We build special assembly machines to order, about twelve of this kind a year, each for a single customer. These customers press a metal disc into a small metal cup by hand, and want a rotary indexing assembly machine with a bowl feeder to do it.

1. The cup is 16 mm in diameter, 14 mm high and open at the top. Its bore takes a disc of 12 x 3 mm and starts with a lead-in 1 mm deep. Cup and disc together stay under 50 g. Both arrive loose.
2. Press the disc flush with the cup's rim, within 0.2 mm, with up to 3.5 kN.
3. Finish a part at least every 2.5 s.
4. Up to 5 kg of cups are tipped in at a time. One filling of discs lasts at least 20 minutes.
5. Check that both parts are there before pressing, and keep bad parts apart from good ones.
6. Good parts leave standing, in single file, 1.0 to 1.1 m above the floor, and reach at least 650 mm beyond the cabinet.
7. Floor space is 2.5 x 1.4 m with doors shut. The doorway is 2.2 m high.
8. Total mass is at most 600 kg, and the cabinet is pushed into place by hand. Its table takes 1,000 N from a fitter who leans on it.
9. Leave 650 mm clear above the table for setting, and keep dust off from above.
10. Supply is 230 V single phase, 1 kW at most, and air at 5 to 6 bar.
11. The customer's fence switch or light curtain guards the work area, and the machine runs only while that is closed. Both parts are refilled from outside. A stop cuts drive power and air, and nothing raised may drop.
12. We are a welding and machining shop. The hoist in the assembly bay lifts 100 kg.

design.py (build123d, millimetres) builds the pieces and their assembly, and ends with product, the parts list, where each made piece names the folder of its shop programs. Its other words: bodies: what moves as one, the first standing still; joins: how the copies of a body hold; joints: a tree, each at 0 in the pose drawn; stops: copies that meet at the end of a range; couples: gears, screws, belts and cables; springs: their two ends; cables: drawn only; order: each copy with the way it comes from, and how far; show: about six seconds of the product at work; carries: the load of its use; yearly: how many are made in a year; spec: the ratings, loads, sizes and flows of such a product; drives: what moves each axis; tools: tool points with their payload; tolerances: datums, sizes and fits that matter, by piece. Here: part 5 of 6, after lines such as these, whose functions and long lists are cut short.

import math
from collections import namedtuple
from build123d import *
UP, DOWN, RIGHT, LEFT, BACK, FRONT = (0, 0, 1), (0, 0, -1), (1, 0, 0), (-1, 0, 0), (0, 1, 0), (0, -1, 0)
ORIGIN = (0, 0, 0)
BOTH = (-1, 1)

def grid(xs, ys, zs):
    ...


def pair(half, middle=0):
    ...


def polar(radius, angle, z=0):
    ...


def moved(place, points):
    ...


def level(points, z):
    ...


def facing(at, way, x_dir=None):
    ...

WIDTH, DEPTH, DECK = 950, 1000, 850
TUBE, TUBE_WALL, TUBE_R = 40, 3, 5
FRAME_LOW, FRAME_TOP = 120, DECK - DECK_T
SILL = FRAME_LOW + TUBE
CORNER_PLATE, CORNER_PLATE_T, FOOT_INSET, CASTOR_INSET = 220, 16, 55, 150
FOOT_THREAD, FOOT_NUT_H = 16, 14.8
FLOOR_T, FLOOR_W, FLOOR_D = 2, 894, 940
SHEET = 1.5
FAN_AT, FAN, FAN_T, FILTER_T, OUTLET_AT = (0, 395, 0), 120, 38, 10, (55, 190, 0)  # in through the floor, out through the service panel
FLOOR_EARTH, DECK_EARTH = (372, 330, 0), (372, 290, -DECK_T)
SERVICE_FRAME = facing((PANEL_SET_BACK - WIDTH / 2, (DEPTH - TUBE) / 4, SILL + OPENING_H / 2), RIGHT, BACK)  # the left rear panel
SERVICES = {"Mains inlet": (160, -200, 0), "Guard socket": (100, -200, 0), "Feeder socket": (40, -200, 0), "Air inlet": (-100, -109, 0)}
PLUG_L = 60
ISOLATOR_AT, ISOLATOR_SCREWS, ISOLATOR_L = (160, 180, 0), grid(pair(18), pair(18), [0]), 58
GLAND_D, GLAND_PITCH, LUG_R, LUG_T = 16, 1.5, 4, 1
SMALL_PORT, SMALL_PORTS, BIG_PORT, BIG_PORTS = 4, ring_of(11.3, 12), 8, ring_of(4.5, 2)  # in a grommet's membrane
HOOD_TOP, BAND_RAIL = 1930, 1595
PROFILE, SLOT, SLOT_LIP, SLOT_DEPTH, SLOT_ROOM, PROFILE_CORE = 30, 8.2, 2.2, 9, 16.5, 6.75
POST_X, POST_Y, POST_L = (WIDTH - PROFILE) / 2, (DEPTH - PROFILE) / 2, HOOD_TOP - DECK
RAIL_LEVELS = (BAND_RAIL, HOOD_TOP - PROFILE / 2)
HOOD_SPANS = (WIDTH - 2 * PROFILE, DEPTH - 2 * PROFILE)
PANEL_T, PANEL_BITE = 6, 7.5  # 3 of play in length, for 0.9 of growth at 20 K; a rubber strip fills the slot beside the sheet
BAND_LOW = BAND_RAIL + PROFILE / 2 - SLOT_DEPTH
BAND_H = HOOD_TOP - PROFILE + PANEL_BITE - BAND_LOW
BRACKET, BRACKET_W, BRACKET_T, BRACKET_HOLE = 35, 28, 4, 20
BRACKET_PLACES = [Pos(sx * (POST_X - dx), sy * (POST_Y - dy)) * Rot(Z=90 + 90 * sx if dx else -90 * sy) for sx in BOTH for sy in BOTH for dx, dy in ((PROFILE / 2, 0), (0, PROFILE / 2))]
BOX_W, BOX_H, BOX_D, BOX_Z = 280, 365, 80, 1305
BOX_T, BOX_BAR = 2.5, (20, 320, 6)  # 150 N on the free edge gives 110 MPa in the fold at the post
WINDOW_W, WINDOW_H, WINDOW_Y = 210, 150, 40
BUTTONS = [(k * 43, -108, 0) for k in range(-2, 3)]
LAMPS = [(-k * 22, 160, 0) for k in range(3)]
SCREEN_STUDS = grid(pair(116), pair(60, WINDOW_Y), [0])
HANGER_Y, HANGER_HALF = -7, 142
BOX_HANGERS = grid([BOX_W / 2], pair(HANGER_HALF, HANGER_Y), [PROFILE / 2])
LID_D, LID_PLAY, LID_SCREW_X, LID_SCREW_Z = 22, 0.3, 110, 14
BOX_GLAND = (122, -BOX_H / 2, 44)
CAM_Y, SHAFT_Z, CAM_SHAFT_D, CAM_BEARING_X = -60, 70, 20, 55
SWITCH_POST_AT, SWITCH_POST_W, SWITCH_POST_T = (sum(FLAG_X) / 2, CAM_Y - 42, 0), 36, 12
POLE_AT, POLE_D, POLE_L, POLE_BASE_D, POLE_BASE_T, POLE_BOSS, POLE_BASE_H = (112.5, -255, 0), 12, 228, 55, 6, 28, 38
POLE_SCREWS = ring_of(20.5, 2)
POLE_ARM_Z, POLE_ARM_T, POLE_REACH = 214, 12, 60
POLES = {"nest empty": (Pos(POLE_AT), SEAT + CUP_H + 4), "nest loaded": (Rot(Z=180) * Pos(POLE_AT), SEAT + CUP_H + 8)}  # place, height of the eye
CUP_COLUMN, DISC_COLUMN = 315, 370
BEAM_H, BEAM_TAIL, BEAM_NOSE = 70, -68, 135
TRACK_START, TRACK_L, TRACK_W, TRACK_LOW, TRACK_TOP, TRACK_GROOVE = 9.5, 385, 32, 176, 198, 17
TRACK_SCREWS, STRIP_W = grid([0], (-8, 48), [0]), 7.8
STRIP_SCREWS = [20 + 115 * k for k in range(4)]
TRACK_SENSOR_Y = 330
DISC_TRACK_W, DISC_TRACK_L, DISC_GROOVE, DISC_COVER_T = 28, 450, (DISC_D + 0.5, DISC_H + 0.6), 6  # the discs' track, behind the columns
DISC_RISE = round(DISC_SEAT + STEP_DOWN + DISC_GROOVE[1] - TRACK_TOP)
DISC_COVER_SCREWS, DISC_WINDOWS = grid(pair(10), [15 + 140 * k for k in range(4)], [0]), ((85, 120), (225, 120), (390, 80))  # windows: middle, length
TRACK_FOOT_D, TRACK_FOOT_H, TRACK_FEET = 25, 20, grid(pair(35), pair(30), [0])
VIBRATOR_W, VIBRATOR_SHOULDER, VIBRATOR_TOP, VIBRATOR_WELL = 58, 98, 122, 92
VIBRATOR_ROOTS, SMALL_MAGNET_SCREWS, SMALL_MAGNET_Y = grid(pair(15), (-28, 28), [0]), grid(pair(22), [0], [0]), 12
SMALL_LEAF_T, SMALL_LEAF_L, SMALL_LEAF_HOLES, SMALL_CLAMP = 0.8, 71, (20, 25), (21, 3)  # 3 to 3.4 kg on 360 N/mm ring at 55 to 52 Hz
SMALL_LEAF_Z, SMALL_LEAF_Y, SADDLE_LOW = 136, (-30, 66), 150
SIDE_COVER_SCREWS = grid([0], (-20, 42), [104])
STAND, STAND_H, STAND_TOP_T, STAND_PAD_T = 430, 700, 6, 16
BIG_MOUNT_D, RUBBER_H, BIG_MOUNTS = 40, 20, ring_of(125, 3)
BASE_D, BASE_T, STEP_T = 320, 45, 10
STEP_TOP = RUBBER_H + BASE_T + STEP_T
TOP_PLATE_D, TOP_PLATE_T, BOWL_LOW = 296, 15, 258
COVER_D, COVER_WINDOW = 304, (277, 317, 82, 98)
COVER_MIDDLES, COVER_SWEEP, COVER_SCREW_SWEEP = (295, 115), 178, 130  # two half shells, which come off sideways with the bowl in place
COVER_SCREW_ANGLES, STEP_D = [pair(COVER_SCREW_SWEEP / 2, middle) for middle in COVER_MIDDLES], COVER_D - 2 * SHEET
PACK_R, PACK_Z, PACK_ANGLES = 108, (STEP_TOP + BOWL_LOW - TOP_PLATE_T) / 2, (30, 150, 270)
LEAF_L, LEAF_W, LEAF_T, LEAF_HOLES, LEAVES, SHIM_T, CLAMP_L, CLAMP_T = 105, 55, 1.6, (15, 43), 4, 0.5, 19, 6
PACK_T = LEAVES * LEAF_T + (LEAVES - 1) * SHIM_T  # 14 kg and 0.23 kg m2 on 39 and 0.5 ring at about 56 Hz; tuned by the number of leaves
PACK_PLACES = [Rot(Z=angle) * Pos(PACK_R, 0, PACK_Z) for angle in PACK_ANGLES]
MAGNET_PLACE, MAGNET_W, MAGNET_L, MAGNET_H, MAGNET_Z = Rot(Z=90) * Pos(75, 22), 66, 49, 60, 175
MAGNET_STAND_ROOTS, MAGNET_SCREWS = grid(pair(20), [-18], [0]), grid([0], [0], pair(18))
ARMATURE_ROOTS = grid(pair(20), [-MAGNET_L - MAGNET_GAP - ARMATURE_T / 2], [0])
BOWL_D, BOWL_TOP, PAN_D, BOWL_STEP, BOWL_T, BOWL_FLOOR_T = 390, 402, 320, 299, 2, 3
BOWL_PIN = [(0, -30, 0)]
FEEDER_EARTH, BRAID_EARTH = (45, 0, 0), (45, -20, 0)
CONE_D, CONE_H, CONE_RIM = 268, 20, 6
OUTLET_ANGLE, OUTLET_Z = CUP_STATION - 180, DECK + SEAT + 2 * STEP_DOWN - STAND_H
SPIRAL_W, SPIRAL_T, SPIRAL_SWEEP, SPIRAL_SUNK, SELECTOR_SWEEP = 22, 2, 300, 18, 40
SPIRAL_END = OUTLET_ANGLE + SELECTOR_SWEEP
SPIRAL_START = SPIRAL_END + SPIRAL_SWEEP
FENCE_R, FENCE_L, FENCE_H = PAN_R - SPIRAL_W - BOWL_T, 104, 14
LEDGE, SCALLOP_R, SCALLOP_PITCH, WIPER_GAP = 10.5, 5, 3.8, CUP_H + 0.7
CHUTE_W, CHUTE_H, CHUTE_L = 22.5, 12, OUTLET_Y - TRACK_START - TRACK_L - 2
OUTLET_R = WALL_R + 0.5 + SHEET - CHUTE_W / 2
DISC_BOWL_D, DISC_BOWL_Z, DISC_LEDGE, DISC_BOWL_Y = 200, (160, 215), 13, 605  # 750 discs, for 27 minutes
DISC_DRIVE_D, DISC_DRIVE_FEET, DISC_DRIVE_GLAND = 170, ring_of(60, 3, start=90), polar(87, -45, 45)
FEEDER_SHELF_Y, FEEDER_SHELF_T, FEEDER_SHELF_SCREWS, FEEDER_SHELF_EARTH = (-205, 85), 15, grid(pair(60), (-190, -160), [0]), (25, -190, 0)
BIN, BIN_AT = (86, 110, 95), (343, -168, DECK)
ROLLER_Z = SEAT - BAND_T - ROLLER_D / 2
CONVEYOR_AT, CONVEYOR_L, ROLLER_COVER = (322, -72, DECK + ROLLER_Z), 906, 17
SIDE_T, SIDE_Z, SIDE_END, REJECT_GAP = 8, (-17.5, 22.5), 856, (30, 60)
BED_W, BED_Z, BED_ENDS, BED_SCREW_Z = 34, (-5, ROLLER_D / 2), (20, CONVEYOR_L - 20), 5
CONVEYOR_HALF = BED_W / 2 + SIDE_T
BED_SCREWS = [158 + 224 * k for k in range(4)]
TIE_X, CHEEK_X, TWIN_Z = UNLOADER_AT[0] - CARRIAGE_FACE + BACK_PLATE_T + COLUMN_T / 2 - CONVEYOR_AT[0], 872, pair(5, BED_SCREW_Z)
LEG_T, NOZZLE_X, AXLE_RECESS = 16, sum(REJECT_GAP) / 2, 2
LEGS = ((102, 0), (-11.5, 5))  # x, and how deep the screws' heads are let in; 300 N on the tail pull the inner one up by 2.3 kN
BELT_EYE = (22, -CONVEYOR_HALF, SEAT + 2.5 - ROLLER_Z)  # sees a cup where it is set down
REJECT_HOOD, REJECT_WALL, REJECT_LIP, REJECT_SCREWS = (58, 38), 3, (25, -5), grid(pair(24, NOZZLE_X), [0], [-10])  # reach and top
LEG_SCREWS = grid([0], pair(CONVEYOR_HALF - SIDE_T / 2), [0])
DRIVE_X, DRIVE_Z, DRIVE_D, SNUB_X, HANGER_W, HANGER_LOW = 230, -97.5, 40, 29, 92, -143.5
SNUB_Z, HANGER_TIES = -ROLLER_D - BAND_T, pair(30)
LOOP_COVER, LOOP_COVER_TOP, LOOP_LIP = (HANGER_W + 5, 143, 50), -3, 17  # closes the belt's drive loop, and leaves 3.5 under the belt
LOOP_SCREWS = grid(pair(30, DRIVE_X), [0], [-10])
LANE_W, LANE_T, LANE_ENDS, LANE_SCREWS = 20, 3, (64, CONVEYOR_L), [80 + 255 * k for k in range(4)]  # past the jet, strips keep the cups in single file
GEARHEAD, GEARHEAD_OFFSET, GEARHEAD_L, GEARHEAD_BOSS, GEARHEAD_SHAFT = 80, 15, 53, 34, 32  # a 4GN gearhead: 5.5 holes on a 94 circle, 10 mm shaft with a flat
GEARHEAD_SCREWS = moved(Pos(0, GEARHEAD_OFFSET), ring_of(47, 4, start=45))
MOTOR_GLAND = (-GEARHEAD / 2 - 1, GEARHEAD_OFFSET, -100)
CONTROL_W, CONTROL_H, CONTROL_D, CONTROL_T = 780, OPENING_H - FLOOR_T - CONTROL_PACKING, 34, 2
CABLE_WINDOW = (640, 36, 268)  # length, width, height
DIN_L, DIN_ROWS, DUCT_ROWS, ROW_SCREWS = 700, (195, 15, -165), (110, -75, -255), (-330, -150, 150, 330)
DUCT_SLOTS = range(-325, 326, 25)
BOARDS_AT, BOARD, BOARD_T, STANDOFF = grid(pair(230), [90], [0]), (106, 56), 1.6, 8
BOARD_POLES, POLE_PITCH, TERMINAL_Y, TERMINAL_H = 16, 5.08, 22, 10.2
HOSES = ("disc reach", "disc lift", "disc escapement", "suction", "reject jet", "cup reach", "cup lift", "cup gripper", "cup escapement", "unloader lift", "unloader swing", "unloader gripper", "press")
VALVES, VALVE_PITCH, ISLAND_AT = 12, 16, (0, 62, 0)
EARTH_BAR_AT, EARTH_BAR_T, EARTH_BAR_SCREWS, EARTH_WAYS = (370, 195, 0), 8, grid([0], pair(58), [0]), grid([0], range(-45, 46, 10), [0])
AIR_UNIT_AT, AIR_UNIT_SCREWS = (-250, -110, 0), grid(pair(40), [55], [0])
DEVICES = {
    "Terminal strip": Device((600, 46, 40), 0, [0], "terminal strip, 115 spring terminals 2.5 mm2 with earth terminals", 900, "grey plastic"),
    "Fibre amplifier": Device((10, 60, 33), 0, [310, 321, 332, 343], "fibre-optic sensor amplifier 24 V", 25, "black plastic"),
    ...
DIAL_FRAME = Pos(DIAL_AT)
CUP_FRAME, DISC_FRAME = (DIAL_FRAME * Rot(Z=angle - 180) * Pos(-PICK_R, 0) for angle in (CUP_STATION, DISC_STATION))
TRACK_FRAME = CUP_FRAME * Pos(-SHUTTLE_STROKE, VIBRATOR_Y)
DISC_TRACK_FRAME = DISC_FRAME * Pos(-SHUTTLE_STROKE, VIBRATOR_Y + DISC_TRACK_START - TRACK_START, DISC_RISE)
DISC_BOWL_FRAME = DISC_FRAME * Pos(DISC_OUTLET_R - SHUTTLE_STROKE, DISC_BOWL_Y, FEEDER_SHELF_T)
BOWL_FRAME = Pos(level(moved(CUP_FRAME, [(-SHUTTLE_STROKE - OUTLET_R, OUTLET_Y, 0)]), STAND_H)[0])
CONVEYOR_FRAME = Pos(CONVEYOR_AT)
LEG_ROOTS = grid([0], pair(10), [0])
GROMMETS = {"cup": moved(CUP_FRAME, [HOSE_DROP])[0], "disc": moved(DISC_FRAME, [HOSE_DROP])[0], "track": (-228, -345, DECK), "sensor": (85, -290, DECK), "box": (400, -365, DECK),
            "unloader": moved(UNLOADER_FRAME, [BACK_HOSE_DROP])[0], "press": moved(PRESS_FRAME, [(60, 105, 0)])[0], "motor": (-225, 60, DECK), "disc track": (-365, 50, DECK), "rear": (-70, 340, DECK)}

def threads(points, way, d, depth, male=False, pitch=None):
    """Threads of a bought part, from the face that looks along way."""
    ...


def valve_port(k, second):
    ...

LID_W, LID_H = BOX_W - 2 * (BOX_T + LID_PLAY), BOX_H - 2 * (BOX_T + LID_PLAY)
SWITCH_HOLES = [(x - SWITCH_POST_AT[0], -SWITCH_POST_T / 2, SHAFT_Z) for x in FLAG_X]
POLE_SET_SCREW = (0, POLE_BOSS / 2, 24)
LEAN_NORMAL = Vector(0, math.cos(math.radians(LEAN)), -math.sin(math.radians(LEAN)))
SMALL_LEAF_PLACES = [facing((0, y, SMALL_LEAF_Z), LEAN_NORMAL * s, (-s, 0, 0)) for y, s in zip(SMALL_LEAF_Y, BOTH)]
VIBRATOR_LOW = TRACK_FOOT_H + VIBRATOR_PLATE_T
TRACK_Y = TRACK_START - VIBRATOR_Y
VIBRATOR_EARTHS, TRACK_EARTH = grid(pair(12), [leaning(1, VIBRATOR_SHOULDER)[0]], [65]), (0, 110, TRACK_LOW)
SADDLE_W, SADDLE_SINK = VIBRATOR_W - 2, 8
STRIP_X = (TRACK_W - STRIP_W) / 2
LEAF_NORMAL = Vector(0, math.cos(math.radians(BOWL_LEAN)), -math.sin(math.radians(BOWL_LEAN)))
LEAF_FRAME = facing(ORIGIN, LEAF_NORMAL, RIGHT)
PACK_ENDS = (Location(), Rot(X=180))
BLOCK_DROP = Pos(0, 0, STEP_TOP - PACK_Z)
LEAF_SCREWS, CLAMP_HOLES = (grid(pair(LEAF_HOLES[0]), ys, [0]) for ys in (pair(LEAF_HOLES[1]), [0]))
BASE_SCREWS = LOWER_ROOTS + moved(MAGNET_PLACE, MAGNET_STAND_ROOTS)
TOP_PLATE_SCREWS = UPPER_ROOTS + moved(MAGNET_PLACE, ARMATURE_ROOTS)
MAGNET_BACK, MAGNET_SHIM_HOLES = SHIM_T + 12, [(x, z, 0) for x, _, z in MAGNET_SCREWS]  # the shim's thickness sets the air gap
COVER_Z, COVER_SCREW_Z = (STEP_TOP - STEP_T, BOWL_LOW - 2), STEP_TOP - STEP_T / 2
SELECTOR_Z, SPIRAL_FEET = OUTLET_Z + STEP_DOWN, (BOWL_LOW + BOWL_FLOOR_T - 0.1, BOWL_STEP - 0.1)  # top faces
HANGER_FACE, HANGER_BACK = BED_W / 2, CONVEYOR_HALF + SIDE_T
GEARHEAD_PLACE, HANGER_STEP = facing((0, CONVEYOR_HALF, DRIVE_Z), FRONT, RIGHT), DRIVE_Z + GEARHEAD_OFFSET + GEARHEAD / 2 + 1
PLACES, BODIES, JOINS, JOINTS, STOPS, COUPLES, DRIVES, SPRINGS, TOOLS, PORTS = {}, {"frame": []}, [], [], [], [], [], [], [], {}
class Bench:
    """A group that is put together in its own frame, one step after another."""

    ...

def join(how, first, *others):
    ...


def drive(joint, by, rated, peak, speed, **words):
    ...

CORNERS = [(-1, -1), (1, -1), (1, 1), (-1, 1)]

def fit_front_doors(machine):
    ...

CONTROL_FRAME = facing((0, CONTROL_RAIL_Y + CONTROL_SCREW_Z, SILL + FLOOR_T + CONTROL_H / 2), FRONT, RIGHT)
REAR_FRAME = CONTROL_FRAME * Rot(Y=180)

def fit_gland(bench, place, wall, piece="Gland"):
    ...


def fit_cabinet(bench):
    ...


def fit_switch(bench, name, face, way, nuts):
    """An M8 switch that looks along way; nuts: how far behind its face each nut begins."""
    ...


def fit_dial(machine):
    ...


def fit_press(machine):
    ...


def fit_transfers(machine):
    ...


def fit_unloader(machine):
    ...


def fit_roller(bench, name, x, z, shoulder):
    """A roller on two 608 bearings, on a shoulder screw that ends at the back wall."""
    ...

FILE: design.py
def fit_conveyor(machine):
    bench, middle, hanger = Bench("conveyor", CONVEYOR_FRAME), CONVEYOR_HALF - SIDE_T / 2, Pos(DRIVE_X, 0)
    bench.put("Bed")
    for s, side in zip(BOTH, ("Front", "Back")):
        way, face = (0, s, 0), [s * CONVEYOR_HALF]
        bench.put(f"{side} side", Pos(0, s * middle), way)
        bench.screws(4, 12, grid(BED_SCREWS, face, [BED_SCREW_Z]), way, sunk=True)
        bench.put(f"{side} cheek", Pos(CONVEYOR_L, s * middle), way)
        bench.screws(5, 16, grid([CHEEK_X], face, TWIN_Z), way)
    bench.put("Motor hanger", hanger, BACK)
    bench.screws(5, 25, grid(HANGER_TIES, [HANGER_BACK], [BED_SCREW_Z]), BACK, hanger)
    gearhead = hanger * GEARHEAD_PLACE
    motor = bench.step([("Conveyor motor", gearhead, None), ("Conveyor motor shaft", gearhead, "conveyor")], BACK, 50)
    bench.screws(5, 60, level(GEARHEAD_SCREWS, -GEARHEAD_L), BACK, gearhead)
    bench.put("Gland", gearhead * facing(MOTOR_GLAND, LEFT), LEFT, 12)
    bench.port("conveyor motor", (gearhead * Pos(MOTOR_GLAND) * Pos(10, 0)).position, LEFT)
    pulley = bench.put("Drive roller", facing((DRIVE_X, 0, DRIVE_Z), FRONT, RIGHT), FRONT, 35, "conveyor")
    bench.screws(5, 12, [(DRIVE_X + 16, 0, DRIVE_Z)], RIGHT, kind="Set screw", body="conveyor")
    bench.steps[-1]["travel"] = 20
    bench.joint("conveyor", "hinge", "frame", (DRIVE_X, 0, DRIVE_Z), BACK)
    spots = [("head roller", 0, 0, 40), ("tail roller", CONVEYOR_L, 0, 40), ("snub roller 1", DRIVE_X - SNUB_X, SNUB_Z, 34), ("snub roller 2", DRIVE_X + SNUB_X, SNUB_Z, 34)]
    rollers = [fit_roller(bench, *spot) for spot in spots]
    belt = bench.put("Conveyor belt", facing(ORIGIN, FRONT, RIGHT), None, in_place="wound")  # endless, laid on while the front side is off, and tensioned at the cheeks
    for (name, _, z, _), roller in zip(spots, rollers):
        COUPLES.append({"follows": name, "drive": "conveyor", "between": [roller, pulley], "belt": belt, **({"crossed": True} if z else {})})
    for x, sunk in LEGS:
        bench.put("Conveyor leg", Pos(x, 0, -ROLLER_Z), DOWN, 20)
        bench.screws(4, 50 - sunk, level(LEG_SCREWS, SIDE_Z[1] - sunk), UP, Pos(x, 0))
    bench.put_all("Lane strip", [Pos(0, 0, SIDE_Z[1] + LANE_T) * Rot(X=180), Pos(0, 0, SIDE_Z[1])], UP, 20)
    bench.screws(3, 8, grid(LANE_SCREWS, pair(middle), [SIDE_Z[1] + LANE_T]), UP)
    bench.put("Loop cover", facing((DRIVE_X, -CONVEYOR_HALF - SHEET, LOOP_COVER_TOP - LOOP_COVER[1] / 2), BACK, LEFT), FRONT)
    bench.screws(4, 8, LOOP_SCREWS, FRONT, Pos(0, -CONVEYOR_HALF - SHEET), kind="Button screw")
    # The belt stands until the fingers are up. A cup that failed at the nest's eye or at the press's position sensor
    # is then run 23 mm on, from the belt's eye to the jet; the motor brakes, and the cup is blown into the bin.
    bench.fibre("cup on belt", BELT_EYE, FRONT)
    bench.put("Reject nozzle", Pos(NOZZLE_X, middle, SIDE_Z[1]), UP, 8)
    bench.port("reject jet", (NOZZLE_X, middle, SIDE_Z[1] + 14), UP)
    machine.mount(bench, FRONT, 60)
    machine.screws_under_deck(6, 25, [p for x, _ in LEGS for p in moved(CONVEYOR_FRAME * Pos(x, 0), LEG_ROOTS)])
    machine.screws(8, 55, [(TIE_X, -BED_W / 2, BED_SCREW_Z)], FRONT, CONVEYOR_FRAME)
    hood = CONVEYOR_FRAME * Pos(0, -CONVEYOR_HALF)
    machine.put("Reject hood", hood, FRONT, 100)
    machine.screws(4, 10, REJECT_SCREWS, FRONT, hood * Pos(0, -REJECT_WALL), kind="Button screw")
    drive("conveyor", motor, 2.5, 3.4, 324)  # 25 W, 25:1, 54 rpm: 7 m a minute
    join("rests", machine.put("Reject bin", Pos(BIN_AT), FRONT, 100), "Deck-1")


def fit_track(machine, name, frame, rise):
    """rise: how much taller its feet are; the discs' track has such feet."""
    bench, base = Bench(name + " feeder", frame), Pos(0, 0, VIBRATOR_LOW)
    bench.put("Vibrator base", base)
    for lug in VIBRATOR_EARTHS:
        bench.earth(lug, BACK)
    bench.port(name + " earth", Vector(VIBRATOR_EARTHS[0]) + Vector(0, 1.5, -LUG_R), (0, 1, -1))
    bench.put("Vibrator plate", Pos(0, 0, TRACK_FOOT_H), DOWN)
    bench.screws(6, 20, level(VIBRATOR_ROOTS, TRACK_FOOT_H), DOWN)
    well = Pos(0, SMALL_MAGNET_Y, VIBRATOR_WELL)
    magnet = bench.put("Track magnet", well)
    bench.screws(4, 12, level(SMALL_MAGNET_SCREWS, 4), UP, well)
    bench.port(name + " magnet", (-18, SMALL_MAGNET_Y + 16, VIBRATOR_WELL + 3), LEFT)
    top, start = Bench(name, frame, name), Pos(0, TRACK_Y)
    top.put(name.capitalize(), start * Pos(0, 0, TRACK_LOW))
    top.earth(TRACK_EARTH, DOWN)
    top.put("Saddle", Pos(0, 0, SADDLE_LOW), DOWN)
    top.screws(5, 25, level(TRACK_SCREWS, SADDLE_LOW), DOWN, sunk=SADDLE_SINK)
    armature = top.put("Track armature", Pos(0, SMALL_MAGNET_Y, SADDLE_LOW), DOWN, 20)
    top.screws(4, 30, level(SMALL_MAGNET_SCREWS, TRACK_LOW), UP, Pos(0, SMALL_MAGNET_Y), True)
    if rise:
        top.put("Disc track cover", start * Pos(0, 0, TRACK_TOP))
        top.screws(3, 12, level(DISC_COVER_SCREWS, TRACK_TOP + DISC_COVER_T), UP, start, kind="Button screw")
        top.fibre(name + " full", (0, TRACK_Y + TRACK_SENSOR_Y, TRACK_TOP + DISC_COVER_T), UP)
    else:
        top.put_all("Track strip", [start * Pos(x, 0, TRACK_TOP) for x in pair(STRIP_X)])
        top.screws(3, 6, grid(pair(STRIP_X), STRIP_SCREWS, [TRACK_TOP + SHEET]), UP, start, kind="Button screw")
        top.fibre(name + " full", (TRACK_W / 2, TRACK_Y + TRACK_SENSOR_Y, TRACK_TOP - 4), RIGHT)
    bench.mount(top)
    across, along = SMALL_LEAF_HOLES
    for place, s in zip(SMALL_LEAF_PLACES, BOTH):
        way = tuple(LEAN_NORMAL * s)
        bench.leaf("Track leaf", place, way, -along, name)
        for y, body in zip(pair(along), ("frame", name)):
            bench.put("Track clamp", place * Pos(0, y, SMALL_LEAF_T), way, 12, body)
            bench.screws(5, 12, grid(pair(across), [y], [SMALL_LEAF_T + SMALL_CLAMP[1]]), way, place, kind="Button screw", body=body)
    for s, x in zip(BOTH, (-VIBRATOR_W / 2 - 1, VIBRATOR_W / 2)):
        bench.put("Vibrator cover", facing((x, 0, 0), RIGHT, BACK), (s, 0, 0), 20)
        bench.screws(4, 6, SIDE_COVER_SCREWS, (s, 0, 0), Pos(s * (VIBRATOR_W / 2 + 1), 0), kind="Button screw")
    machine.put_all("Tall track foot" if rise else "Track foot", [frame * Pos(p) for p in level(TRACK_FEET, -rise)], UP, 30)
    machine.mount(bench, UP, 30)
    machine.screws_under_deck(6, 55 if rise else 45, moved(frame, TRACK_FEET))
    bench.joint(name, "slide", "frame", (0, 0, SADDLE_LOW), tuple(-LEAN_NORMAL), (-0.3, 0.3))  # no slideway: the leaves bend, and carry it
    drive(name, (magnet, armature), 15, 25, 95)  # a pull of 100 N, 15 degrees off the leaves; 0.3 mm at 50 Hz


def fit_tracks(machine):
    fit_track(machine, "track", TRACK_FRAME, 0)
    fit_track(machine, "disc track", DISC_TRACK_FRAME, DISC_RISE)


def fit_disc_feeder(machine):
    bench, out = Bench("disc feeder", DISC_BOWL_FRAME), Vector(level([DISC_DRIVE_GLAND], 0)[0]).normalized()
    bench.put("Feeder shelf")
    bench.earth(FEEDER_SHELF_EARTH, UP)
    bench.port("shelf earth", Vector(FEEDER_SHELF_EARTH) + Vector(0, -LUG_R, 1.5), FRONT)
    parts = bench.step([("Disc drive", Location(), None), ("Disc bowl", Location(), "disc bowl")], UP, 30)
    bench.screws(6, 25, level(DISC_DRIVE_FEET, -FEEDER_SHELF_T), DOWN)
    bench.put("Gland", facing(DISC_DRIVE_GLAND, out), tuple(out), 12)
    bench.port("disc bowl", Vector(DISC_DRIVE_GLAND) - out * 10, out)
    machine.mount(bench, BACK, 120)
    machine.screws(8, 25, FEEDER_SHELF_SCREWS, UP, DISC_BOWL_FRAME)
    bench.joint("disc bowl", "hinge", "frame", (0, 0, DISC_BOWL_Z[0]), UP, (-0.25, 0.25))  # on the drive's own leaves, which lift it 0.19 as it twists so far
    drive("disc bowl", parts, 2.5, 5, 78)  # a pull that swells to 100 N, at 50 mm; 0.25 degrees at 50 Hz


def build_stand():
    frame, x = Pos(level([BOWL_FRAME.position], 0)[0]), STAND / 2 - TUBE / 2
    bench, top = Bench("stand", frame), STAND_H - STAND_TOP_T
    spots = [Pos(sx * x, sy * x) for sx, sy in CORNERS]
    legs = bench.put_all("Stand leg", [at * Pos(0, 0, (FRAME_LOW + top) / 2) * Rot(Z=90 * k) * Rot(Y=90) for k, at in enumerate(spots)])
    for z in (FRAME_LOW + TUBE / 2, top - TUBE / 2):
        rails = [bench.put("Stand rail", Rot(Z=90 * k) * Pos(0, -x, z), polar(1, 90 * k - 90)) for k in range(4)]
        for k, rail in enumerate(rails):
            join("weld", rail, legs[k], legs[(k + 1) % 4])
    join("weld", bench.put("Stand top", Pos(0, 0, STAND_H)), *rails)
    bench.put("Gland", facing((0, 0, top), DOWN), DOWN, 12)
    bench.earth(level([FEEDER_EARTH], STAND_H)[0], UP, length=6)
    for leg, pad in zip(legs, bench.put_all("Stand pad", [at * Pos(0, 0, FRAME_LOW - STAND_PAD_T) for at in spots], DOWN)):
        join("weld", leg, pad)
    for k, at in enumerate(spots):
        foot = Bench(f"stand foot {k + 1}", frame)
        foot.put("Stand foot", at)
        foot.put("Nut M16", at * Pos(0, 0, FRAME_LOW - STAND_PAD_T - FOOT_NUT_H), UP, 60)
        bench.mount(foot, DOWN, 40)
    return bench


def build_bowl():
    """TIG-welded. Cups climb the lower spiral, cross the landing, climb the upper one, and pass wiper and scallops to the chute."""
    bench, outlet = Bench("bowl", BOWL_FRAME, "bowl"), Rot(Z=OUTLET_ANGLE)
    feet = [Rot(Z=SPIRAL_START) * Pos(0, 0, z - SPIRAL_T / 2) for z in SPIRAL_FEET]
    floor = bench.put("Bowl floor", Pos(0, 0, BOWL_LOW))
    pan = bench.put("Bowl pan")
    lower = bench.put("Lower spiral", feet[0])
    step = bench.put("Bowl step", Pos(0, 0, BOWL_STEP - BOWL_T))
    fence = bench.put("Fence", Rot(Z=SPIRAL_END) * facing((FENCE_R, 0, BOWL_STEP), RIGHT, BACK))
    wall = bench.put("Bowl wall", travel=120)
    upper = bench.put("Upper spiral", feet[1], UP, 120)
    selector = bench.put("Selector", outlet * Pos(0, 0, SELECTOR_Z - BOWL_T), UP, 80)
    wiper = bench.put("Wiper", outlet * Pos(0, 0, SELECTOR_Z + WIPER_GAP), UP, 80)
    chute = bench.put("Chute", outlet * Pos(OUTLET_R, -CHUTE_L / 2 - 0.3, OUTLET_Z - SHEET) * Rot(Z=90), polar(1, OUTLET_ANGLE - 90), 120)
    join("weld", pan, floor, lower, step)
    join("weld", step, fence)
    join("weld", wall, step, upper, selector, wiper, chute)
    return bench


def fit_feeder(machine):
    stand, bench, on_step = build_stand(), Bench("feeder", BOWL_FRAME), Pos(0, 0, STEP_TOP)
    bench.put("Feeder base", Pos(0, 0, RUBBER_H))
    bench.put("Feeder step", Pos(0, 0, RUBBER_H + BASE_T))
    for lug in level([FEEDER_EARTH, BRAID_EARTH], STEP_TOP):
        bench.earth(lug, UP)
    bench.earth(level([FEEDER_EARTH], RUBBER_H)[0], DOWN)
    bench.put("Gland", on_step, UP, 12)
    bench.put_all("Spring block", [pack * BLOCK_DROP for pack in PACK_PLACES])
    bench.put("Magnet stand", on_step * MAGNET_PLACE)
    bench.screws(8, 70, level(BASE_SCREWS, RUBBER_H), DOWN)
    bench.put_all("Big rubber mount", [Pos(p) for p in BIG_MOUNTS], DOWN, 14)
    coil, across = MAGNET_PLACE * Pos(0, 0, MAGNET_Z), tuple((Rot(MAGNET_PLACE.orientation) * Pos(BACK)).position)
    bench.put("Magnet shim", coil * facing(ORIGIN, BACK, RIGHT))
    magnet = bench.put("Bowl magnet", coil)
    bench.screws(6, 20, MAGNET_SCREWS, across, coil * Pos(0, MAGNET_BACK))
    bench.port("bowl magnet", (coil * Pos(-MAGNET_W / 2, -20)).position, FRONT)
    for pack, angle in zip(PACK_PLACES, PACK_ANGLES):
        toward = (Rot(Z=angle) * Pos(-LEAF_NORMAL)).position
        seats = [pack * end * LEAF_FRAME * Pos(0, LEAF_HOLES[1]) for end in PACK_ENDS]
        for k in range(LEAVES):
            z = PACK_T / 2 - LEAF_T - k * (LEAF_T + SHIM_T)
            bench.leaf("Bowl leaf", pack * LEAF_FRAME * Pos(0, 0, z), tuple(toward), LEAF_HOLES[1], "bowl")
            if k < LEAVES - 1:
                bench.step([("Leaf spacer", pack * LEAF_FRAME * Pos(0, y, z - SHIM_T), body) for y, body in zip(pair(LEAF_HOLES[1]), ("bowl", "frame"))], tuple(toward), 15)
        bench.put("Spring block", pack * PACK_ENDS[1] * BLOCK_DROP, tuple(toward), 15, "bowl")
        for seat, way, body in zip(seats, (toward, -toward), ("frame", "bowl")):
            outside = seat * Pos(0, 0, -PACK_T / 2 - CLAMP_T)
            bench.put("Leaf clamp", outside, tuple(way), 15, body)
            bench.screws(8, 30, CLAMP_HOLES, way, outside, body=body)
    armature = bench.put("Bowl armature", MAGNET_PLACE * Pos(0, ARMATURE_ROOTS[0][1], BOWL_LOW - TOP_PLATE_T), UP, 110, "bowl")
    top = Bench("top plate", BOWL_FRAME, "bowl")
    plate = top.put("Top plate", Pos(0, 0, BOWL_LOW))
    top.earth(level([FEEDER_EARTH], BOWL_LOW - TOP_PLATE_T)[0], DOWN)
    bench.mount(top, UP, 20)
    bench.screws(8, 30, level(TOP_PLATE_SCREWS, BOWL_LOW), UP, kind="Countersunk screw", body="bowl")
    bench.dowels(6, 16, level(BOWL_PIN, BOWL_LOW + BOWL_FLOOR_T), UP, plate, body="bowl")
    for piece, middle, angles in zip(("Feeder cover", "Rear feeder cover"), COVER_MIDDLES, COVER_SCREW_ANGLES):
        bench.put(piece, way=polar(1, middle), travel=COVER_D / 2)
        for angle in angles:
            bench.screws(4, 8, [polar(COVER_D / 2, angle, COVER_SCREW_Z)], polar(1, angle), kind="Button screw")
    bench.mount(build_bowl(), UP, 20)
    bench.put("Bowl cone", Pos(0, 0, BOWL_LOW + BOWL_FLOOR_T), UP, 150, "bowl")
    bench.put("Washer M12", Pos(0, 0, BOWL_LOW + BOWL_FLOOR_T + CONE_H), UP, 10, "bowl")
    bench.screws(12, 40, [(0, 0, BOWL_LOW + BOWL_FLOOR_T + CONE_H + 2.5)], UP, body="bowl")
    stand.mount(bench, UP, 20)
    stand.screws(8, 16, level(BIG_MOUNTS, STAND_H - STAND_TOP_T), DOWN)
    machine.mount(stand, LEFT, 150)
    bench.joint("bowl", "hinge", "frame", (0, 0, PACK_Z), DOWN, (-0.25, 0.25))  # no bearing: the leaves bend, carry it, and lift it 0.37 as it twists so far
    drive("bowl", (magnet, armature), 11, 22, 78)  # a pull that swells to 300 N, at 75 mm; 0.25 degrees at 50 Hz


def fit_nest_sensors(machine):
    for name, (place, face) in POLES.items():
        bench, arm = Bench(name + " sensor", DIAL_FRAME * place), Pos(0, 0, POLE_ARM_Z)
        bench.put("Pole base")
        bench.put("Pole")
        bench.screws(5, 8, [POLE_SET_SCREW], BACK, kind="Set screw")
        bench.put("Pole arm", arm, UP, 20)
        bench.screws(5, 8, [(0, -POLE_BOSS / 2, POLE_ARM_T / 2)], FRONT, arm, kind="Set screw")
        fit_switch(bench, name, (0, POLE_REACH, face), DOWN, [POLE_ARM_Z + POLE_ARM_T - face])
        machine.mount(bench, bench.way(FRONT), 80)
        machine.screws(5, 16, level(POLE_SCREWS, POLE_BASE_T), UP, bench.frame)


BOX_FRAME = facing((POST_X + PROFILE / 2 + BOX_W / 2, -DEPTH / 2, BOX_Z), BACK, LEFT)  # outside its post, off the table


def build_operator_box():
    bench, inside = Bench("operator box", BOX_FRAME), Pos(0, 0, BOX_T)
    box = bench.put("Operator box")
    join("press", box, *bench.put_all("Stud", [Pos(p) for p in SCREEN_STUDS], DOWN, 12))
    bench.put("Box bar", facing((BOX_W / 2 - BOX_T, HANGER_Y, PROFILE / 2), LEFT, DOWN), UP, 90)
    bench.put("Touch screen", inside * Pos(0, WINDOW_Y), UP, 90)
    bench.put_all("Nut M4", [Pos(p) for p in level(SCREEN_STUDS, BOX_T + 3)], UP, 10)
    for piece, spots in (("Stop button", BUTTONS[:1]), ("Push button", BUTTONS[1:]), ("Lamp", LAMPS)):
        bench.put_all(piece, [facing(p, DOWN) for p in spots], DOWN, 50)
        bench.put_all("Lamp nut" if piece == "Lamp" else "Button nut", [inside * Pos(p) for p in spots], UP, 45)
    fit_gland(bench, facing(BOX_GLAND, FRONT), BOX_T)
    bench.port("operator box", Vector(BOX_GLAND) + Vector(0, -25, 0), FRONT)
    return bench

def fit_hood(machine):
    bench = Bench("hood", Pos(0, 0, DECK))
    bench.put_all("Hood post", [Pos(sx * POST_X, sy * POST_Y) for sx, sy in CORNERS])
    for place in BRACKET_PLACES:
        out = tuple((place * Pos(RIGHT)).position - place.position)
        bench.put("Slot nut", place * facing((0, 0, BRACKET_HOLE), RIGHT, BACK), UP, POST_L)
        bench.put("Corner bracket", place, UP, 20)
        bench.screws(6, 12, [(BRACKET_T, 0, BRACKET_HOLE)], out, place, kind="Button screw")
        bench.screws(6, 16, [(BRACKET_HOLE, 0, BRACKET_T)], UP, place, kind="Button screw")
    machine.steps += bench.steps
    machine.put_all("Slot nut", [facing(p, RIGHT, BACK) for p in moved(BOX_FRAME, BOX_HANGERS)], UP, POST_L)
    machine.mount(build_operator_box(), FRONT, 100)
    machine.screws(6, 16, BOX_HANGERS, RIGHT, BOX_FRAME * Pos(-BOX_T - BOX_BAR[2], 0), kind="Button screw")
    lid = Bench("box lid", BOX_FRAME * Pos(0, 0, BOX_D) * Rot(X=180))
    pan = lid.put("Box lid")
    for s in BOTH:
        lid.clinch_nuts(grid(pair(LID_SCREW_X), [s * (LID_H / 2 - SHEET)], [LID_SCREW_Z]), (0, -s, 0), pan)
    machine.mount(lid, BACK, 30)
    for s in BOTH:
        machine.screws(4, 8, grid(pair(LID_SCREW_X), [s * BOX_H / 2], [BOX_D - LID_SCREW_Z]), (0, 0, s), BOX_FRAME, kind="Button screw")

    fitted = []

    def rails(group, z, sides):
        for k in sides:
            span, turn = HOOD_SPANS[k % 2], Rot(Z=90 * k)
            start = turn * Pos(0, -(POST_Y, POST_X)[k % 2], z)
            fitted.append(group.put(("Hood front rail", "Hood side rail")[k % 2], start * facing((-span / 2, 0, 0), RIGHT, UP), polar(1, 90 * k - 90), 20))
            for s in BOTH:
                group.screws(8, 20, [(s * (span / 2 + SLOT_LIP), 0, 0)], polar(s, 90 * k), start, kind="Button screw")

    for k in range(4):  # the screw heads slide down the posts' slots, and are tightened through them
        rail = Bench(f"band rail {k + 1}")
        rails(rail, BAND_RAIL, [k])
        machine.mount(rail, UP, HOOD_TOP - BAND_RAIL + 30)
    sheets = [Rot(Z=90 * k) * Pos(0, -(POST_Y, POST_X)[k % 2] - (SLOT - PANEL_T) / 2) for k in range(4)]  # against the slots' outer lips
    for k, sheet in enumerate(sheets):
        panel = machine.put(("Hood front panel", "Hood side panel")[k % 2], sheet * facing((0, 0, BAND_LOW), FRONT, RIGHT), UP, BAND_H + 40)
        join("rests", panel, fitted[k])  # it stands on the floor of the rail's slot, free to grow
    roof = Bench("roof")
    pane = roof.put("Roof", Pos(0, 0, RAIL_LEVELS[1] - SLOT / 2))
    rails(roof, RAIL_LEVELS[1], range(4))
    join("rests", pane, *fitted[4:])  # on the slots' lower lips
    machine.mount(roof, UP, 40)
    for k, rail in enumerate(fitted):
        z, turn, way = (BAND_RAIL + PROFILE / 2, 0, UP) if k < 4 else (HOOD_TOP - PROFILE, 180, DOWN)
        join("snap", rail, machine.put(("Front glazing strip", "Side glazing strip")[k % 2], sheets[k % 4] * Pos(0, PANEL_T / 2, z) * Rot(Y=turn), way, 10))


MACHINE = Bench("machine")
for fit in (fit_cabinet, fit_dial, fit_press, fit_transfers, fit_tracks, fit_disc_feeder, fit_unloader, fit_conveyor, fit_nest_sensors, fit_hood, fit_front_doors, fit_feeder):
    fit(MACHINE)


# ==== Air tubes and wiring ====
# Mains, 230 V 10 A: inlet and main switch on the service panel, residual current breaker, three C6 breakers; all behind the locked rear doors.
#   Its earth has a terminal of its own on the earth bar, as have strip, frame, deck, right rear door, feeder socket, feeder shelf and both track vibrators.
#   The left rear door and the earth cores of the motors' and the disc feeder's cables end on earth terminals of the strip.
#   Breaker 1: power supply, 24 V 5 A: PLC 0.4 A, screen 0.5 A, solenoids 0.6 A, sensors 0.7 A, contactors, dump valve and relay 0.8 A, fan 0.3 A.
#   Breakers 2 and 3, through both contactors: inverter 2.5 A for the dial motor (1.1 A, 2.2 A peak) and its brake, 8 mm cable;
#   speed controller for the conveyor motor, 0.3 A, 6 mm; feeder controllers for the cup bowl, 1.1 A, 8 mm rubber cable with earth core and plug,
#   the disc bowl, 0.4 A, 6 mm, and the two track magnets, 0.2 A, 5 mm.
# PLC outputs, first group, fed by the safety relay: two valve boards (25 solenoids), inverter, speed controller, feeder controllers.
#   Second group, always fed: the three lamps.
# PLC inputs, by the terminal strip, 3 mm leads: two switches on each reach, lift, escapement, gripper and on the swing; the press's position sensor
#   (up, and pressed home within 0.1); cam stop, cam safe, dial index (it misses its hole once the clutch has let go); nest empty; nest loaded (cup and disc);
#   by fibre amplifiers: track full, disc track full, cup ready, cup on belt; air pressure, vacuum; the safety relay's signal contact; three buttons.
#   No disc is picked for a nest unless the cup gripper has shut on a cup for it.
# The stop button and the guard socket go to the safety relay on two channels. The fourth button is its reset, in series with the break contacts of both contactors
#   and the dump valve's monitor. The relay itself drops the contactors, both spools of the dump valve and the first group of outputs.
#   The working gap has no guard of its own: the machine runs only while a fence switch or light curtain closes the guard socket. Both bowls are filled from outside it.
# Air, 6 bar: inlet on the service panel, service unit, valve island, and two tubes to each cylinder. The valves have two solenoids, and stay as they are in a stop;
#   pilot checks hold the press, the three lifts and both grippers, and a vacuum check holds the disc until the blow-off lets it go; the air comes back through a soft start. The press has a regulator of its own.

CABLES = []
AIR, LEAD, WIRE, EARTH = "#202838 plastic", "black rubber", "#2c4ca0 plastic", "#9cb81c plastic"
BEND = 4  # bend radius, in diameters


def rounded(d, corners, body="frame"):
    """Stops along a line whose corners are bent round."""
    corners = [Vector(p) for p in corners]
    ways = [(b - a).normalized() for a, b in zip(corners, corners[1:])]
    stops = [(corners[0], ways[0])]
    for corner, before, after in zip(corners[1:], ways, ways[1:]):
        back = BEND * d * math.tan(math.radians(before.get_angle(after)) / 2)
        stops += [(corner - before * back, before), (corner + after * back, after)] if back > 0.5 else []
    return [[body, [round(v, 2) for v in p], [round(v, 4) for v in way]] for p, way in stops + [(corners[-1], ways[-1])]]


def cable(d, finish, corners, start=()):
    CABLES.append({"d": d, "finish": finish, "through": [*start, *rounded(d, corners)]})


# Over the deck: diameter, straight length at the port, corners on the way, height over the grommet. Listed round each grommet.
Run = namedtuple("Run", "d straight corners high")
OVER_SWING = [(284, -36, 1230), (284, -36, 1275), (284, 70, 1275)]


def down_the_column(name, frame, high, tool):
    """The lift's tubes pass over the beam's tail, in a loop that gives the reach its stroke; those of the tool and of the reach pass under it."""
    over, under = high + 45, high - BEAM_H - 20
    return {f"{name} lift": Run(4, 15, [], over), f"{name} lift switches": Run(3, 30, [], over), **{line: Run(d, 10, moved(frame, [(-80, 10, under)]), under) for line, d in tool.items()},
            f"{name} reach switches": Run(3, 30, [], under), f"{name} reach": Run(4, 30, [], under)}


RUNS = {
    "disc track": {"disc track magnet": Run(5, 47, [], 25), "disc track earth": Run(3, 25, [(-360, 200, 885)], 20), "disc track full": Run(3, 15, [(-365, 300, 1086)], 150),
                   "disc escapement switches": Run(3, 30, [], 60), "disc escapement": Run(4, 30, [], 50)},
    "disc": {**down_the_column("disc", DISC_FRAME, DISC_COLUMN, {"suction": 4}), "track full": Run(3, 10, [], 150), "track earth": Run(3, 30, [(-335, -170, 875)], 20)},
    "motor": {"dial motor": Run(8, 90, [], SHAFT_Z), "cam safe": Run(3, 20, [(-150, -142, 900)], 30), "cam stop": Run(3, 32, [(-140, -156, 900)], 24), "dial index": Run(3, 70, [(-130, -170, 880)], 18)},
    "track": {"track magnet": Run(5, 40, [], 25), "cup escapement switches": Run(3, 30, [], 60)},
    "cup": {**down_the_column("cup", CUP_FRAME, CUP_COLUMN, {"cup gripper": 4, "cup gripper switches": 3}), "cup ready": Run(3, 14, moved(CUP_FRAME, [(-60, -50, 170)]), 110), "cup escapement": Run(4, 30, [], 100)},
    "rear": {"disc bowl": Run(6, 65, [], 60), "nest loaded": Run(3, 20, [(-70, 270, 1118), (-70, 270, 900)], 25), "shelf earth": Run(3, 35, [], 25)},
    "sensor": {"nest empty": Run(3, 20, [(120, -270, 1114), (120, -270, 900)], 25)},
    "press": {"press": Run(8, 70, [], 385), "press switches": Run(3, 45, [], 380)},
    "unloader": {"conveyor motor": Run(6, 60, [], 91), "unloader gripper": Run(4, 5, OVER_SWING, 280), "unloader gripper switches": Run(3, 5, OVER_SWING, 280), "unloader swing": Run(4, 100, [], 150),
                 "unloader swing switches": Run(3, 90, [], 150), "unloader lift": Run(4, 40, [], 280), "unloader lift switches": Run(3, 50, [], 280),
                 "cup on belt": Run(3, 13, [(344, -117, 985), (332, 0, 985)], 135), "reject jet": Run(4, 25, [(430, -51, 1085), (430, 70, 960)], 60)},
    "box": {"operator box": Run(8, 190, [], 40)},  # 18 x 0.25 mm2: 4 cores for the screen, 14 for stop, buttons and lamps
}
FIBRES, EARTHED = ("cup ready", "cup on belt", "track full", "disc track full"), ("track earth", "disc track earth", "shelf earth")
TOP_LEVEL, LEVEL_PITCH, LANE_PITCH = 705, 4.1, 24


def bar_terminal(k):
    return moved(CONTROL_FRAME * Pos(EARTH_BAR_AT), level([EARTH_WAYS[k]], -EARTH_BAR_T / 2))[0]


def to_earth_bar(k, corners):
    """The corners, and the way on from the last one to a terminal of the earth bar."""
    (x, y, z), (_, deep, high) = bar_terminal(k), corners[-1]
    side = x + 28 + 3.5 * k
    return [*corners, (side, deep, high), (side, deep, z), (side, y, z), (x + 2, y, z)]


def grommet_ports(grommet, sizes):
    """A port for each lead; the thin ones are spread round the ring."""
    thin, big = sum(d <= SMALL_PORT for d in sizes), iter(BIG_PORTS)
    small = (SMALL_PORTS[k * len(SMALL_PORTS) // thin] for k in range(thin))
    return moved(Pos(GROMMETS[grommet]), [next(small if d <= SMALL_PORT else big) for d in sizes])


def run_from_stations():
    """Tubes go on to the valves, each at a level of its own; leads go through the window to the terminal strip."""
    hoses = [port for name in HOSES for port in PORTS[name]]
    window, strip = (moved(REAR_FRAME, [(0, y, 15)])[0] for y in (CABLE_WINDOW[2], DIN_ROWS[0] + DEVICES["Terminal strip"].size[1] / 2))
    amplifier, lane = DEVICES["Fibre amplifier"], -12 * LANE_PITCH
    for grommet, runs in RUNS.items():
        ends = [(name, k, port, run) for name, run in runs.items() for k, port in enumerate(PORTS[name])]
        for (name, k, port, run), slot in zip(ends, grommet_ports(grommet, [run.d for *_, run in ends])):
            body, at, way = port
            lead, behind = [at, at + way * run.straight], slot[1] > window[1]
            corners = [Vector(p) + Vector(-6 * k, 0, 6 * k) for p in run.corners] + level([slot], DECK + run.high)

            def through(x, z=window[2]):
                return level([slot, *([] if behind else [(x, window[1] - 50, 0)]), (x, window[1], 0)], z)

            if name in HOSES:
                n = next(n for n, hose in enumerate(hoses) if hose is port)
                x, y, z = moved(CONTROL_FRAME * Pos(ISLAND_AT) * Pos(0, 0, CONTROL_T), [valve_port(*divmod(n, 2))])[0]
                z_run = window[2] + 6 + 2 * k if behind else TOP_LEVEL - LEVEL_PITCH * n  # from behind they come through the window
                corners += level([slot, (x, 280 if behind else 140, 0), (x, y, 0)], z_run) + [(x, y, z - 7)]
            elif name in FIBRES:
                n = FIBRES.index(name)
                corners += through(-290 - 4 * n, window[2] + 4 * n) + moved(REAR_FRAME, [(amplifier.places[n], DIN_ROWS[0] + amplifier.size[1] / 2, 15)])
            elif name in EARTHED:
                n = EARTHED.index(name)
                z = window[2] + 6 + 4 * n
                corners += to_earth_bar(6 + n, [*through(300, z), (300, window[1] + 30, z)])
            else:
                lane += LANE_PITCH
                corners += through(lane) + [(lane, strip[1], strip[2])]
            finish = AIR if name in HOSES else EARTH if name in EARTHED else LEAD
            if body == "frame":
                cable(run.d, finish, lead + corners)
            else:
                cable(run.d, finish, corners, rounded(run.d, lead, body))


# Behind the control plate: (device, x, duct) at each end, and the depth in the duct.
LINKS = [
    *[(("Residual current breaker", -250, 2), ("Breaker", x, 2), 12 + 4 * k) for k, x in enumerate(DEVICES["Breaker"].places)],
    (("Breaker", -200, 1), ("Power supply", -100, 1), 12), (("Breaker", -175, 1), ("Contactor", 0, 1), 28), (("Breaker", -150, 1), ("Contactor", 0, 1), 32),
    (("Contactor", 0, 2), ("Contactor", 50, 2), 12), (("Contactor", 50, 1), ("Inverter", 0, 1), 16), (("Contactor", 50, 1), ("Speed controller", 125, 1), 24),
    *[(("Contactor", 50, 1), ("Feeder controller", x, 1), 28 + 4 * k) for k, x in enumerate(DEVICES["Feeder controller"].places)],
    (("Power supply", -100, 2), ("Safety relay", -50, 2), 12), (("Power supply", -100, 1), ("PLC", -150, 1), 36), (("Power supply", -100, 1), ("Terminal strip", -225, 0), 20),
    (("Safety relay", -50, 1), ("Contactor", 0, 1), 12), (("Safety relay", -50, 1), ("Terminal strip", -175, 0), 24), (("PLC", -100, 0), ("Inverter", 0, 0), 28),
    (("PLC", -125, 0), ("Terminal strip", -75, 0), 12), (("PLC", -150, 0), ("Terminal strip", -50, 0), 16), (("Inverter", 50, 0), ("Terminal strip", 100, 0), 12),
    (("Speed controller", 125, 0), ("Terminal strip", 175, 0), 12), *[(("Feeder controller", x, 1), ("Terminal strip", 200 + 25 * k, 0), 24 + 4 * k) for k, x in enumerate((175, 250, 325))],
    (("Safety relay", -50, 2), ("Contactor", 50, 2), 16), (("Safety relay", -50, 1), ("PLC", -125, 1), 20), (("PLC", -200, 0), ("Speed controller", 125, 0), 32),
    *[(("PLC", -175, 1), ("Feeder controller", x - 20, 1), 34 + 4 * k) for k, x in enumerate(DEVICES["Feeder controller"].places)],
    *[(("Fibre amplifier", x, 0), ("Terminal strip", 275, 0), z) for x in DEVICES["Fibre amplifier"].places for z in (12, 16, 20)],  # 24 V, 0 V and its output
]


def behind_panel(piece, *depths):
    x, y, _ = SERVICES.get(piece, ISOLATOR_AT)
    return moved(SERVICE_FRAME, grid([x], [y], depths))


def wire_earth():
    """One wire to each terminal of the bar; a strap to each rear door; a braid across each set of leaves, and across the bowl feeder's rubber mounts."""
    for k, (piece, y) in enumerate((("Mains inlet", 405), ("Feeder socket", 365))):
        lead = moved(Pos(0, 5), behind_panel(piece, 22, 55))
        cable(3, EARTH, to_earth_bar(k, [*lead, (lead[1][0], y, SILL + 65)]))
    floor = Vector(FLOOR_EARTH) + Vector(0, -LUG_R, SILL + FLOOR_T + 1.5)
    cable(3, EARTH, to_earth_bar(2, [floor, floor + Vector(0, -30, 20)]))
    deck = Vector(DECK_EARTH) + Vector(0, -LUG_R, DECK - 1.5)
    cable(3, EARTH, to_earth_bar(9, [deck, deck + Vector(0, -15, -20), deck + Vector(0, -15, -55)]))
    (x, y, z), (strip, _, deep) = bar_terminal(4), DEVICES["Terminal strip"].size
    cable(3, EARTH, [(strip / 2, y + 11, z), (x - 24, y + 11, z), (x - 12, y, z), (x - 2, y, z)])
    for body, at, way in PORTS["door earth"]:
        loop = [at + Vector(0, -50, -130), at + Vector(math.copysign(25, -at.X), -110, -130)]
        on_strip = moved(REAR_FRAME, [(strip / 2 - 12, DIN_ROWS[0] - 18, z) for z in (110, 0.7 * deep)])
        cable(3, EARTH, to_earth_bar(3, loop) if at.X > 0 else loop + on_strip, rounded(3, [at, at + way * 20], body))
    pe_core = moved(BOWL_FRAME, [(4, 0, STEP_TOP + 28), (25, 0, STEP_TOP + 40), (FEEDER_EARTH[0] - LUG_R, 0, STEP_TOP + 1.5)])  # it leaves the sheath above the gland
    cable(3, EARTH, pe_core)
    step = moved(BOWL_FRAME * Pos(BRAID_EARTH), [(-14, 0, STEP_TOP + 40), (-LUG_R, 0, STEP_TOP + 1.5)])
    cable(3, EARTH, step, rounded(3, moved(BOWL_FRAME * Pos(FEEDER_EARTH), [(-LUG_R, 0, BOWL_LOW - TOP_PLATE_T - 1.5), (-14, 0, BOWL_LOW - TOP_PLATE_T - 15)]), "bowl"))
    cable(3, EARTH, moved(BOWL_FRAME * Pos(FEEDER_EARTH), [(LUG_R, 0, 1.5), (30, -15, 5), (45, 0, RUBBER_H / 2), (30, 15, RUBBER_H - 5), (LUG_R, 0, RUBBER_H - 1.5)]))
    for name, frame in (("track", TRACK_FRAME), ("disc track", DISC_TRACK_FRAME)):
        cable(3, EARTH, moved(frame * Pos(VIBRATOR_EARTHS[1]), [(0, 25, 25), (0, 1.5, LUG_R)]), rounded(3, moved(frame * Pos(TRACK_EARTH), [(0, -LUG_R, -1.5), (0, -14, -20)]), name))


def wire_controls():
    for first, second, z in LINKS:
        legs = []
        for name, x, duct in (first, second):
            row, y = DIN_ROWS[DEVICES[name].row], DUCT_ROWS[duct]
            edge, slot = row + math.copysign(DEVICES[name].size[1] / 2, y - row), min(DUCT_SLOTS, key=lambda at: abs(at - x))
            legs.append([(x, edge, z), *([(slot, y + math.copysign(22, row - y), z)] if abs(slot - x) > 3 else []), (slot, y, z)])
        end = math.copysign(DIN_L / 2 + 20, first[1])
        around = [(end, leg[1][1], z) for leg in legs] if first[2] != second[2] else []
        cable(3, WIRE, moved(REAR_FRAME, legs[0] + around + legs[1][::-1]))

    def terminal(name):
        (_, high, deep), row, places = DEVICES[name][:3]
        return moved(REAR_FRAME, [(places[0], DIN_ROWS[row] - 0.39 * high, 0.7 * deep)])[0]

    def from_behind(start, end):
        return [*level([start], end[2]), (end[0], start[1], end[2]), end]

    inlet, switch = behind_panel("Mains inlet", 22, 110), behind_panel("Main switch", ISOLATOR_L, 110)
    cable(7, LEAD, [*inlet, *moved(Pos(0, 0, -12), switch[::-1])])
    switch = moved(Pos(0, 12, 12), behind_panel("Main switch", ISOLATOR_L, 125))
    cable(7, LEAD, [*switch, *from_behind(switch[1], terminal("Residual current breaker"))])
    guard, end = behind_panel("Guard socket", 22, 70), terminal("Safety relay")
    cable(5, LEAD, [*guard, (guard[1][0] + 40, 375, end[2]), (end[0], 375, end[2]), end])
    socket, end = behind_panel("Feeder socket", 22, 90), terminal("Feeder controller")
    cable(6, LEAD, [*socket, (socket[1][0], 355, end[2]), (end[0], 355, end[2]), end])
    magnet, (x, y, _), plug = PORTS["bowl magnet"][0][1], BOWL_FRAME.position, behind_panel("Feeder socket", -PLUG_L - 50, 20 - PLUG_L)
    leg = (x + STAND / 2 - 55, y + STAND / 2 - 55, 0)  # down this corner of the stand, and in a slack loop to the plug
    cable(8, LEAD, [magnet, (x, y, magnet.Z), *level([(x, y, 0), leg], STAND_H - 75), *level([leg, (plug[0][0], 180, 0)], 190), *plug])
    wire_earth()
    fan, end = (FAN_AT[0] + FAN / 2, FAN_AT[1], SILL + 25), terminal("Power supply")
    cable(3, LEAD, [fan, (end[0], *fan[1:]), (end[0], fan[1], end[2]), end])
    (ux, uy, _), (ix, iy, _), top = AIR_UNIT_AT, ISLAND_AT, STANDOFF + BOARD_T + TERMINAL_H + 1
    inlet = moved(CONTROL_FRAME, [(ux - 56, uy, CONTROL_T + 26)])[0]
    air = behind_panel("Air inlet", 10, 88)
    cable(8, AIR, [*air, (inlet[0] - 45, *inlet[1:]), inlet])
    cable(8, AIR, moved(CONTROL_FRAME, [(ux + 56, uy, CONTROL_T + 26), (ux + 107, uy, CONTROL_T + 26), (ux + 107, iy, CONTROL_T + 17), (ix - 93, iy, CONTROL_T + 17)]))
    high, strip = CABLE_WINDOW[2], DIN_ROWS[0] + DEVICES["Terminal strip"].size[1] / 2
    for bx, by, _ in BOARDS_AT:
        cable(6, LEAD, moved(CONTROL_FRAME, [(bx - 8, by - TERMINAL_Y, top), (bx - 8, by - TERMINAL_Y, 50), (ix + math.copysign(95, bx), by - 5, 50)]))
        cable(6, LEAD, moved(CONTROL_FRAME, [(bx, by + TERMINAL_Y, top), (bx, by + TERMINAL_Y, 50), (bx, high, 50), (bx, high, -15), (bx, strip, -15)]))
    for d, x, y, z in ((5, ux + 48, uy + 45, 39), (3, ux + 35, uy + 45, 28), (3, ix + 100, iy + 45, 20)):  # dump valve, pressure switch, vacuum switch
        cable(d, LEAD, moved(CONTROL_FRAME, [(x, y, z), (x, high, z), (x, high, -15), (x, strip, -15)]))


def wire_operator_box():
    x, y, z = BOX_GLAND
    stop, last = BUTTONS[0], BUTTONS[-1]
    parted = y + 12  # the sheath ends just past the gland nut
    cable(8, LEAD, moved(BOX_FRAME, [(x, y - 25, z), (x, parted, z)]))
    cable(3, WIRE, moved(BOX_FRAME, [(x, parted, z + 2.5), (x, y + 40, z + 2.5), (x - 5, -60, 66), (70, 0, 66), (70, 0, BOX_T + 36)]))
    cable(5, WIRE, moved(BOX_FRAME, [(x, parted, z - 1.5), (x, y + 25, z - 1.5), (x, stop[1], 62), (stop[0], stop[1], 62), (stop[0], stop[1], 40)]))
    for d, deep, spots in ((2, 40, [*BUTTONS]), (1.5, 30, LAMPS[::-1])):
        for (x0, y0, _), (x1, _, _) in zip(spots, spots[1:]):
            cable(d, WIRE, moved(BOX_FRAME, [(x0 + d, y0, deep), (x0 + d, y0, deep + 12), (x1 - d, y0, deep + 12), (x1 - d, y0, deep)]))
    lamp = LAMPS[0]
    cable(2, WIRE, moved(BOX_FRAME, [(last[0] + 3, last[1], 40), (last[0] + 3, last[1], 52), (last[0] + 3, lamp[1], 52), (lamp[0] + 2, lamp[1], 52), (lamp[0] + 2, lamp[1], 30)]))
    x, y, _ = LAMPS[-1]  # the common, back to the cable's end at the stop button
    cable(1.5, WIRE, moved(BOX_FRAME, [(x - 2, y, 30), (x - 2, y, 52), (x - 2, stop[1] + 20, 52), (stop[0], stop[1] + 5, 52), (stop[0], stop[1] + 5, 40)]))


run_from_stations()
wire_controls()
wire_operator_box()

# ==== Pieces ====

MILD, SHEET_STEEL, ALLOY_STEEL, STAINLESS, ALUMINIUM = "mild steel S235", "steel DC01", "alloy steel 42CrMo4", "stainless steel 304", "aluminium 6061-T6"
YELLOW, CHARCOAL, MAROON, TEAL, DARK_TEAL, OLIVE, GOLD = (f"#{rgb} paint" for rgb in ("bcbc22", "2e2e2e", "7c4040", "007474", "0c4448", "7c7420", "c8a028"))
PINK, BRICK, VIOLET, GREEN, SAGE, GREY = (f"#{rgb} paint" for rgb in ("9c6880", "8c4c4c", "7070b0", "68b068", "6c9c6c", "787884"))
SMOKE, BLACKENED = "#70707e plastic", "blackened steel"
CASTOR = "swivel castor 75, 150 kg"
INDEXER = "roller-cam indexer (indexing gearbox), size 60, 6 stops, 270 degrees, with output overload clutch 25 N m"
DIAL_MOTOR = "geared motor 230 V three-phase 200 W, 15:1, with brake"
CONVEYOR_MOTOR = "geared motor 230 V 25 W, with 4GN gearhead 25:1"
PEN_CYLINDER = "air cylinder 16 x {}, with two reed switches"
PRESS_CYLINDER = "air cylinder 100 x 50, ISO 21287, through rod with stroke adjuster, position sensor"
GRIPPER = "parallel gripper, air cylinder 16 mm, 6 mm stroke, with two switches"
SLIDE_TABLE = "slide table, twin air cylinder 8 x 20, with stroke adjusters and two reed switches"
ROTARY = "air vane rotary actuator, size 20, 270 degrees, with two switches"
DISC_FEEDER = "bowl feeder 200 for discs, electromagnetic vibration actuator 230 V 90 VA"
LOCK = "quarter-turn lock 22, square key insert with wave spring"
FEEDER_PLUG = "socket and plug with cord grip, three poles with earth, 230 V 16 A"
VIBRATOR = "electromagnetic vibration actuator 230 V {} VA, coil and armature"
STANDARDS = {"Screw": "ISO4762", "Button screw": "ISO7380", "Countersunk screw": "ISO10642", "Set screw": "ISO4026", "Dowel": "ISO2338"}


def made(name, material, finish, **words):
    """Aluminium takes its colour by anodising, but for the bowl feeder's, which is painted with the bowl."""
    if "aluminium" in material and finish != GREEN:
        finish = finish.replace("paint", "anodised aluminium")
    return name, {"folder": name.lower().replace(" ", "_"), "material": material, "finish": finish, **words}


def bought(name, article, finish=None, grams=None, screwed=None, material=None):
    words = {"finish": finish, "grams": grams, "threads": screwed, "material": material}
    return name, {"bought": article, **{word: value for word, value in words.items() if value}}


def copies(name, shape):
    return [place * shape for place in PLACES[name]]


PIECES = dict([
    made("Bottom door rail", MILD, YELLOW),
    made("Top door rail", MILD, YELLOW),
    made("Side rail", MILD, YELLOW),
    made("Cross rail", MILD, YELLOW),
    made("Leg", MILD, YELLOW),
    made("Corner plate", MILD, "#3434b4 paint", threads=threads([(FOOT_INSET, FOOT_INSET, 0)], DOWN, FOOT_THREAD, CORNER_PLATE_T)),
    made("Deck pad", MILD, YELLOW),
    made("Seam pad", MILD, YELLOW),
    made("Floor", MILD, YELLOW),
    made("Side panel", SHEET_STEEL, YELLOW),
    made("Service panel", SHEET_STEEL, YELLOW),
    made("Panel packing", SHEET_STEEL, YELLOW),
    made("Door", SHEET_STEEL, "#3a3a74 paint"),
    made("Left rear door", SHEET_STEEL, "#3a3a74 paint"),
    made("Right rear door", SHEET_STEEL, "#3a3a74 paint"),
    made("Deck", MILD, CHARCOAL),
    made("Deck wing", MILD, CHARCOAL),
    made("Control plate", "galvanised steel DX51D", "zinc steel"),
    made("Valve board", "FR4", "green plastic"),
    made("Hood post", "aluminium 6063-T6", MAROON),
    made("Hood front rail", "aluminium 6063-T6", MAROON),
    made("Hood side rail", "aluminium 6063-T6", MAROON),
    made("Hood front panel", "acrylic", SMOKE),
    made("Hood side panel", "acrylic", SMOKE),
    made("Roof", "acrylic", SMOKE),
    made("Operator box", SHEET_STEEL, TEAL),
    made("Box lid", SHEET_STEEL, TEAL),
    made("Box bar", MILD, BLACKENED),
    made("Dial", ALUMINIUM, "#a89474 paint"),
    made("Nest", ALLOY_STEEL, VIOLET),
    made("Belt guard", SHEET_STEEL, "#a4a4b8 paint"),
    made("Guard back", SHEET_STEEL, "#a4a4b8 paint"),
    made("Cam flag", MILD, BLACKENED),
    made("Switch post", ALUMINIUM, CHARCOAL, threads=threads(SWITCH_HOLES, FRONT, 8, SWITCH_POST_T, pitch=1)),
    made("Index post", ALUMINIUM, OLIVE),
    made("Index angle", SHEET_STEEL, OLIVE),
    made("Pole base", ALUMINIUM, CHARCOAL),
    made("Pole", STAINLESS, "stainless steel"),
    made("Pole arm", ALUMINIUM, CHARCOAL, threads=threads([(0, POLE_REACH, 0)], DOWN, 8, POLE_ARM_T, pitch=1)),
    made("Column foot", ALUMINIUM, PINK),
    made("Cup column", ALUMINIUM, PINK),
    made("Disc column", ALUMINIUM, PINK),
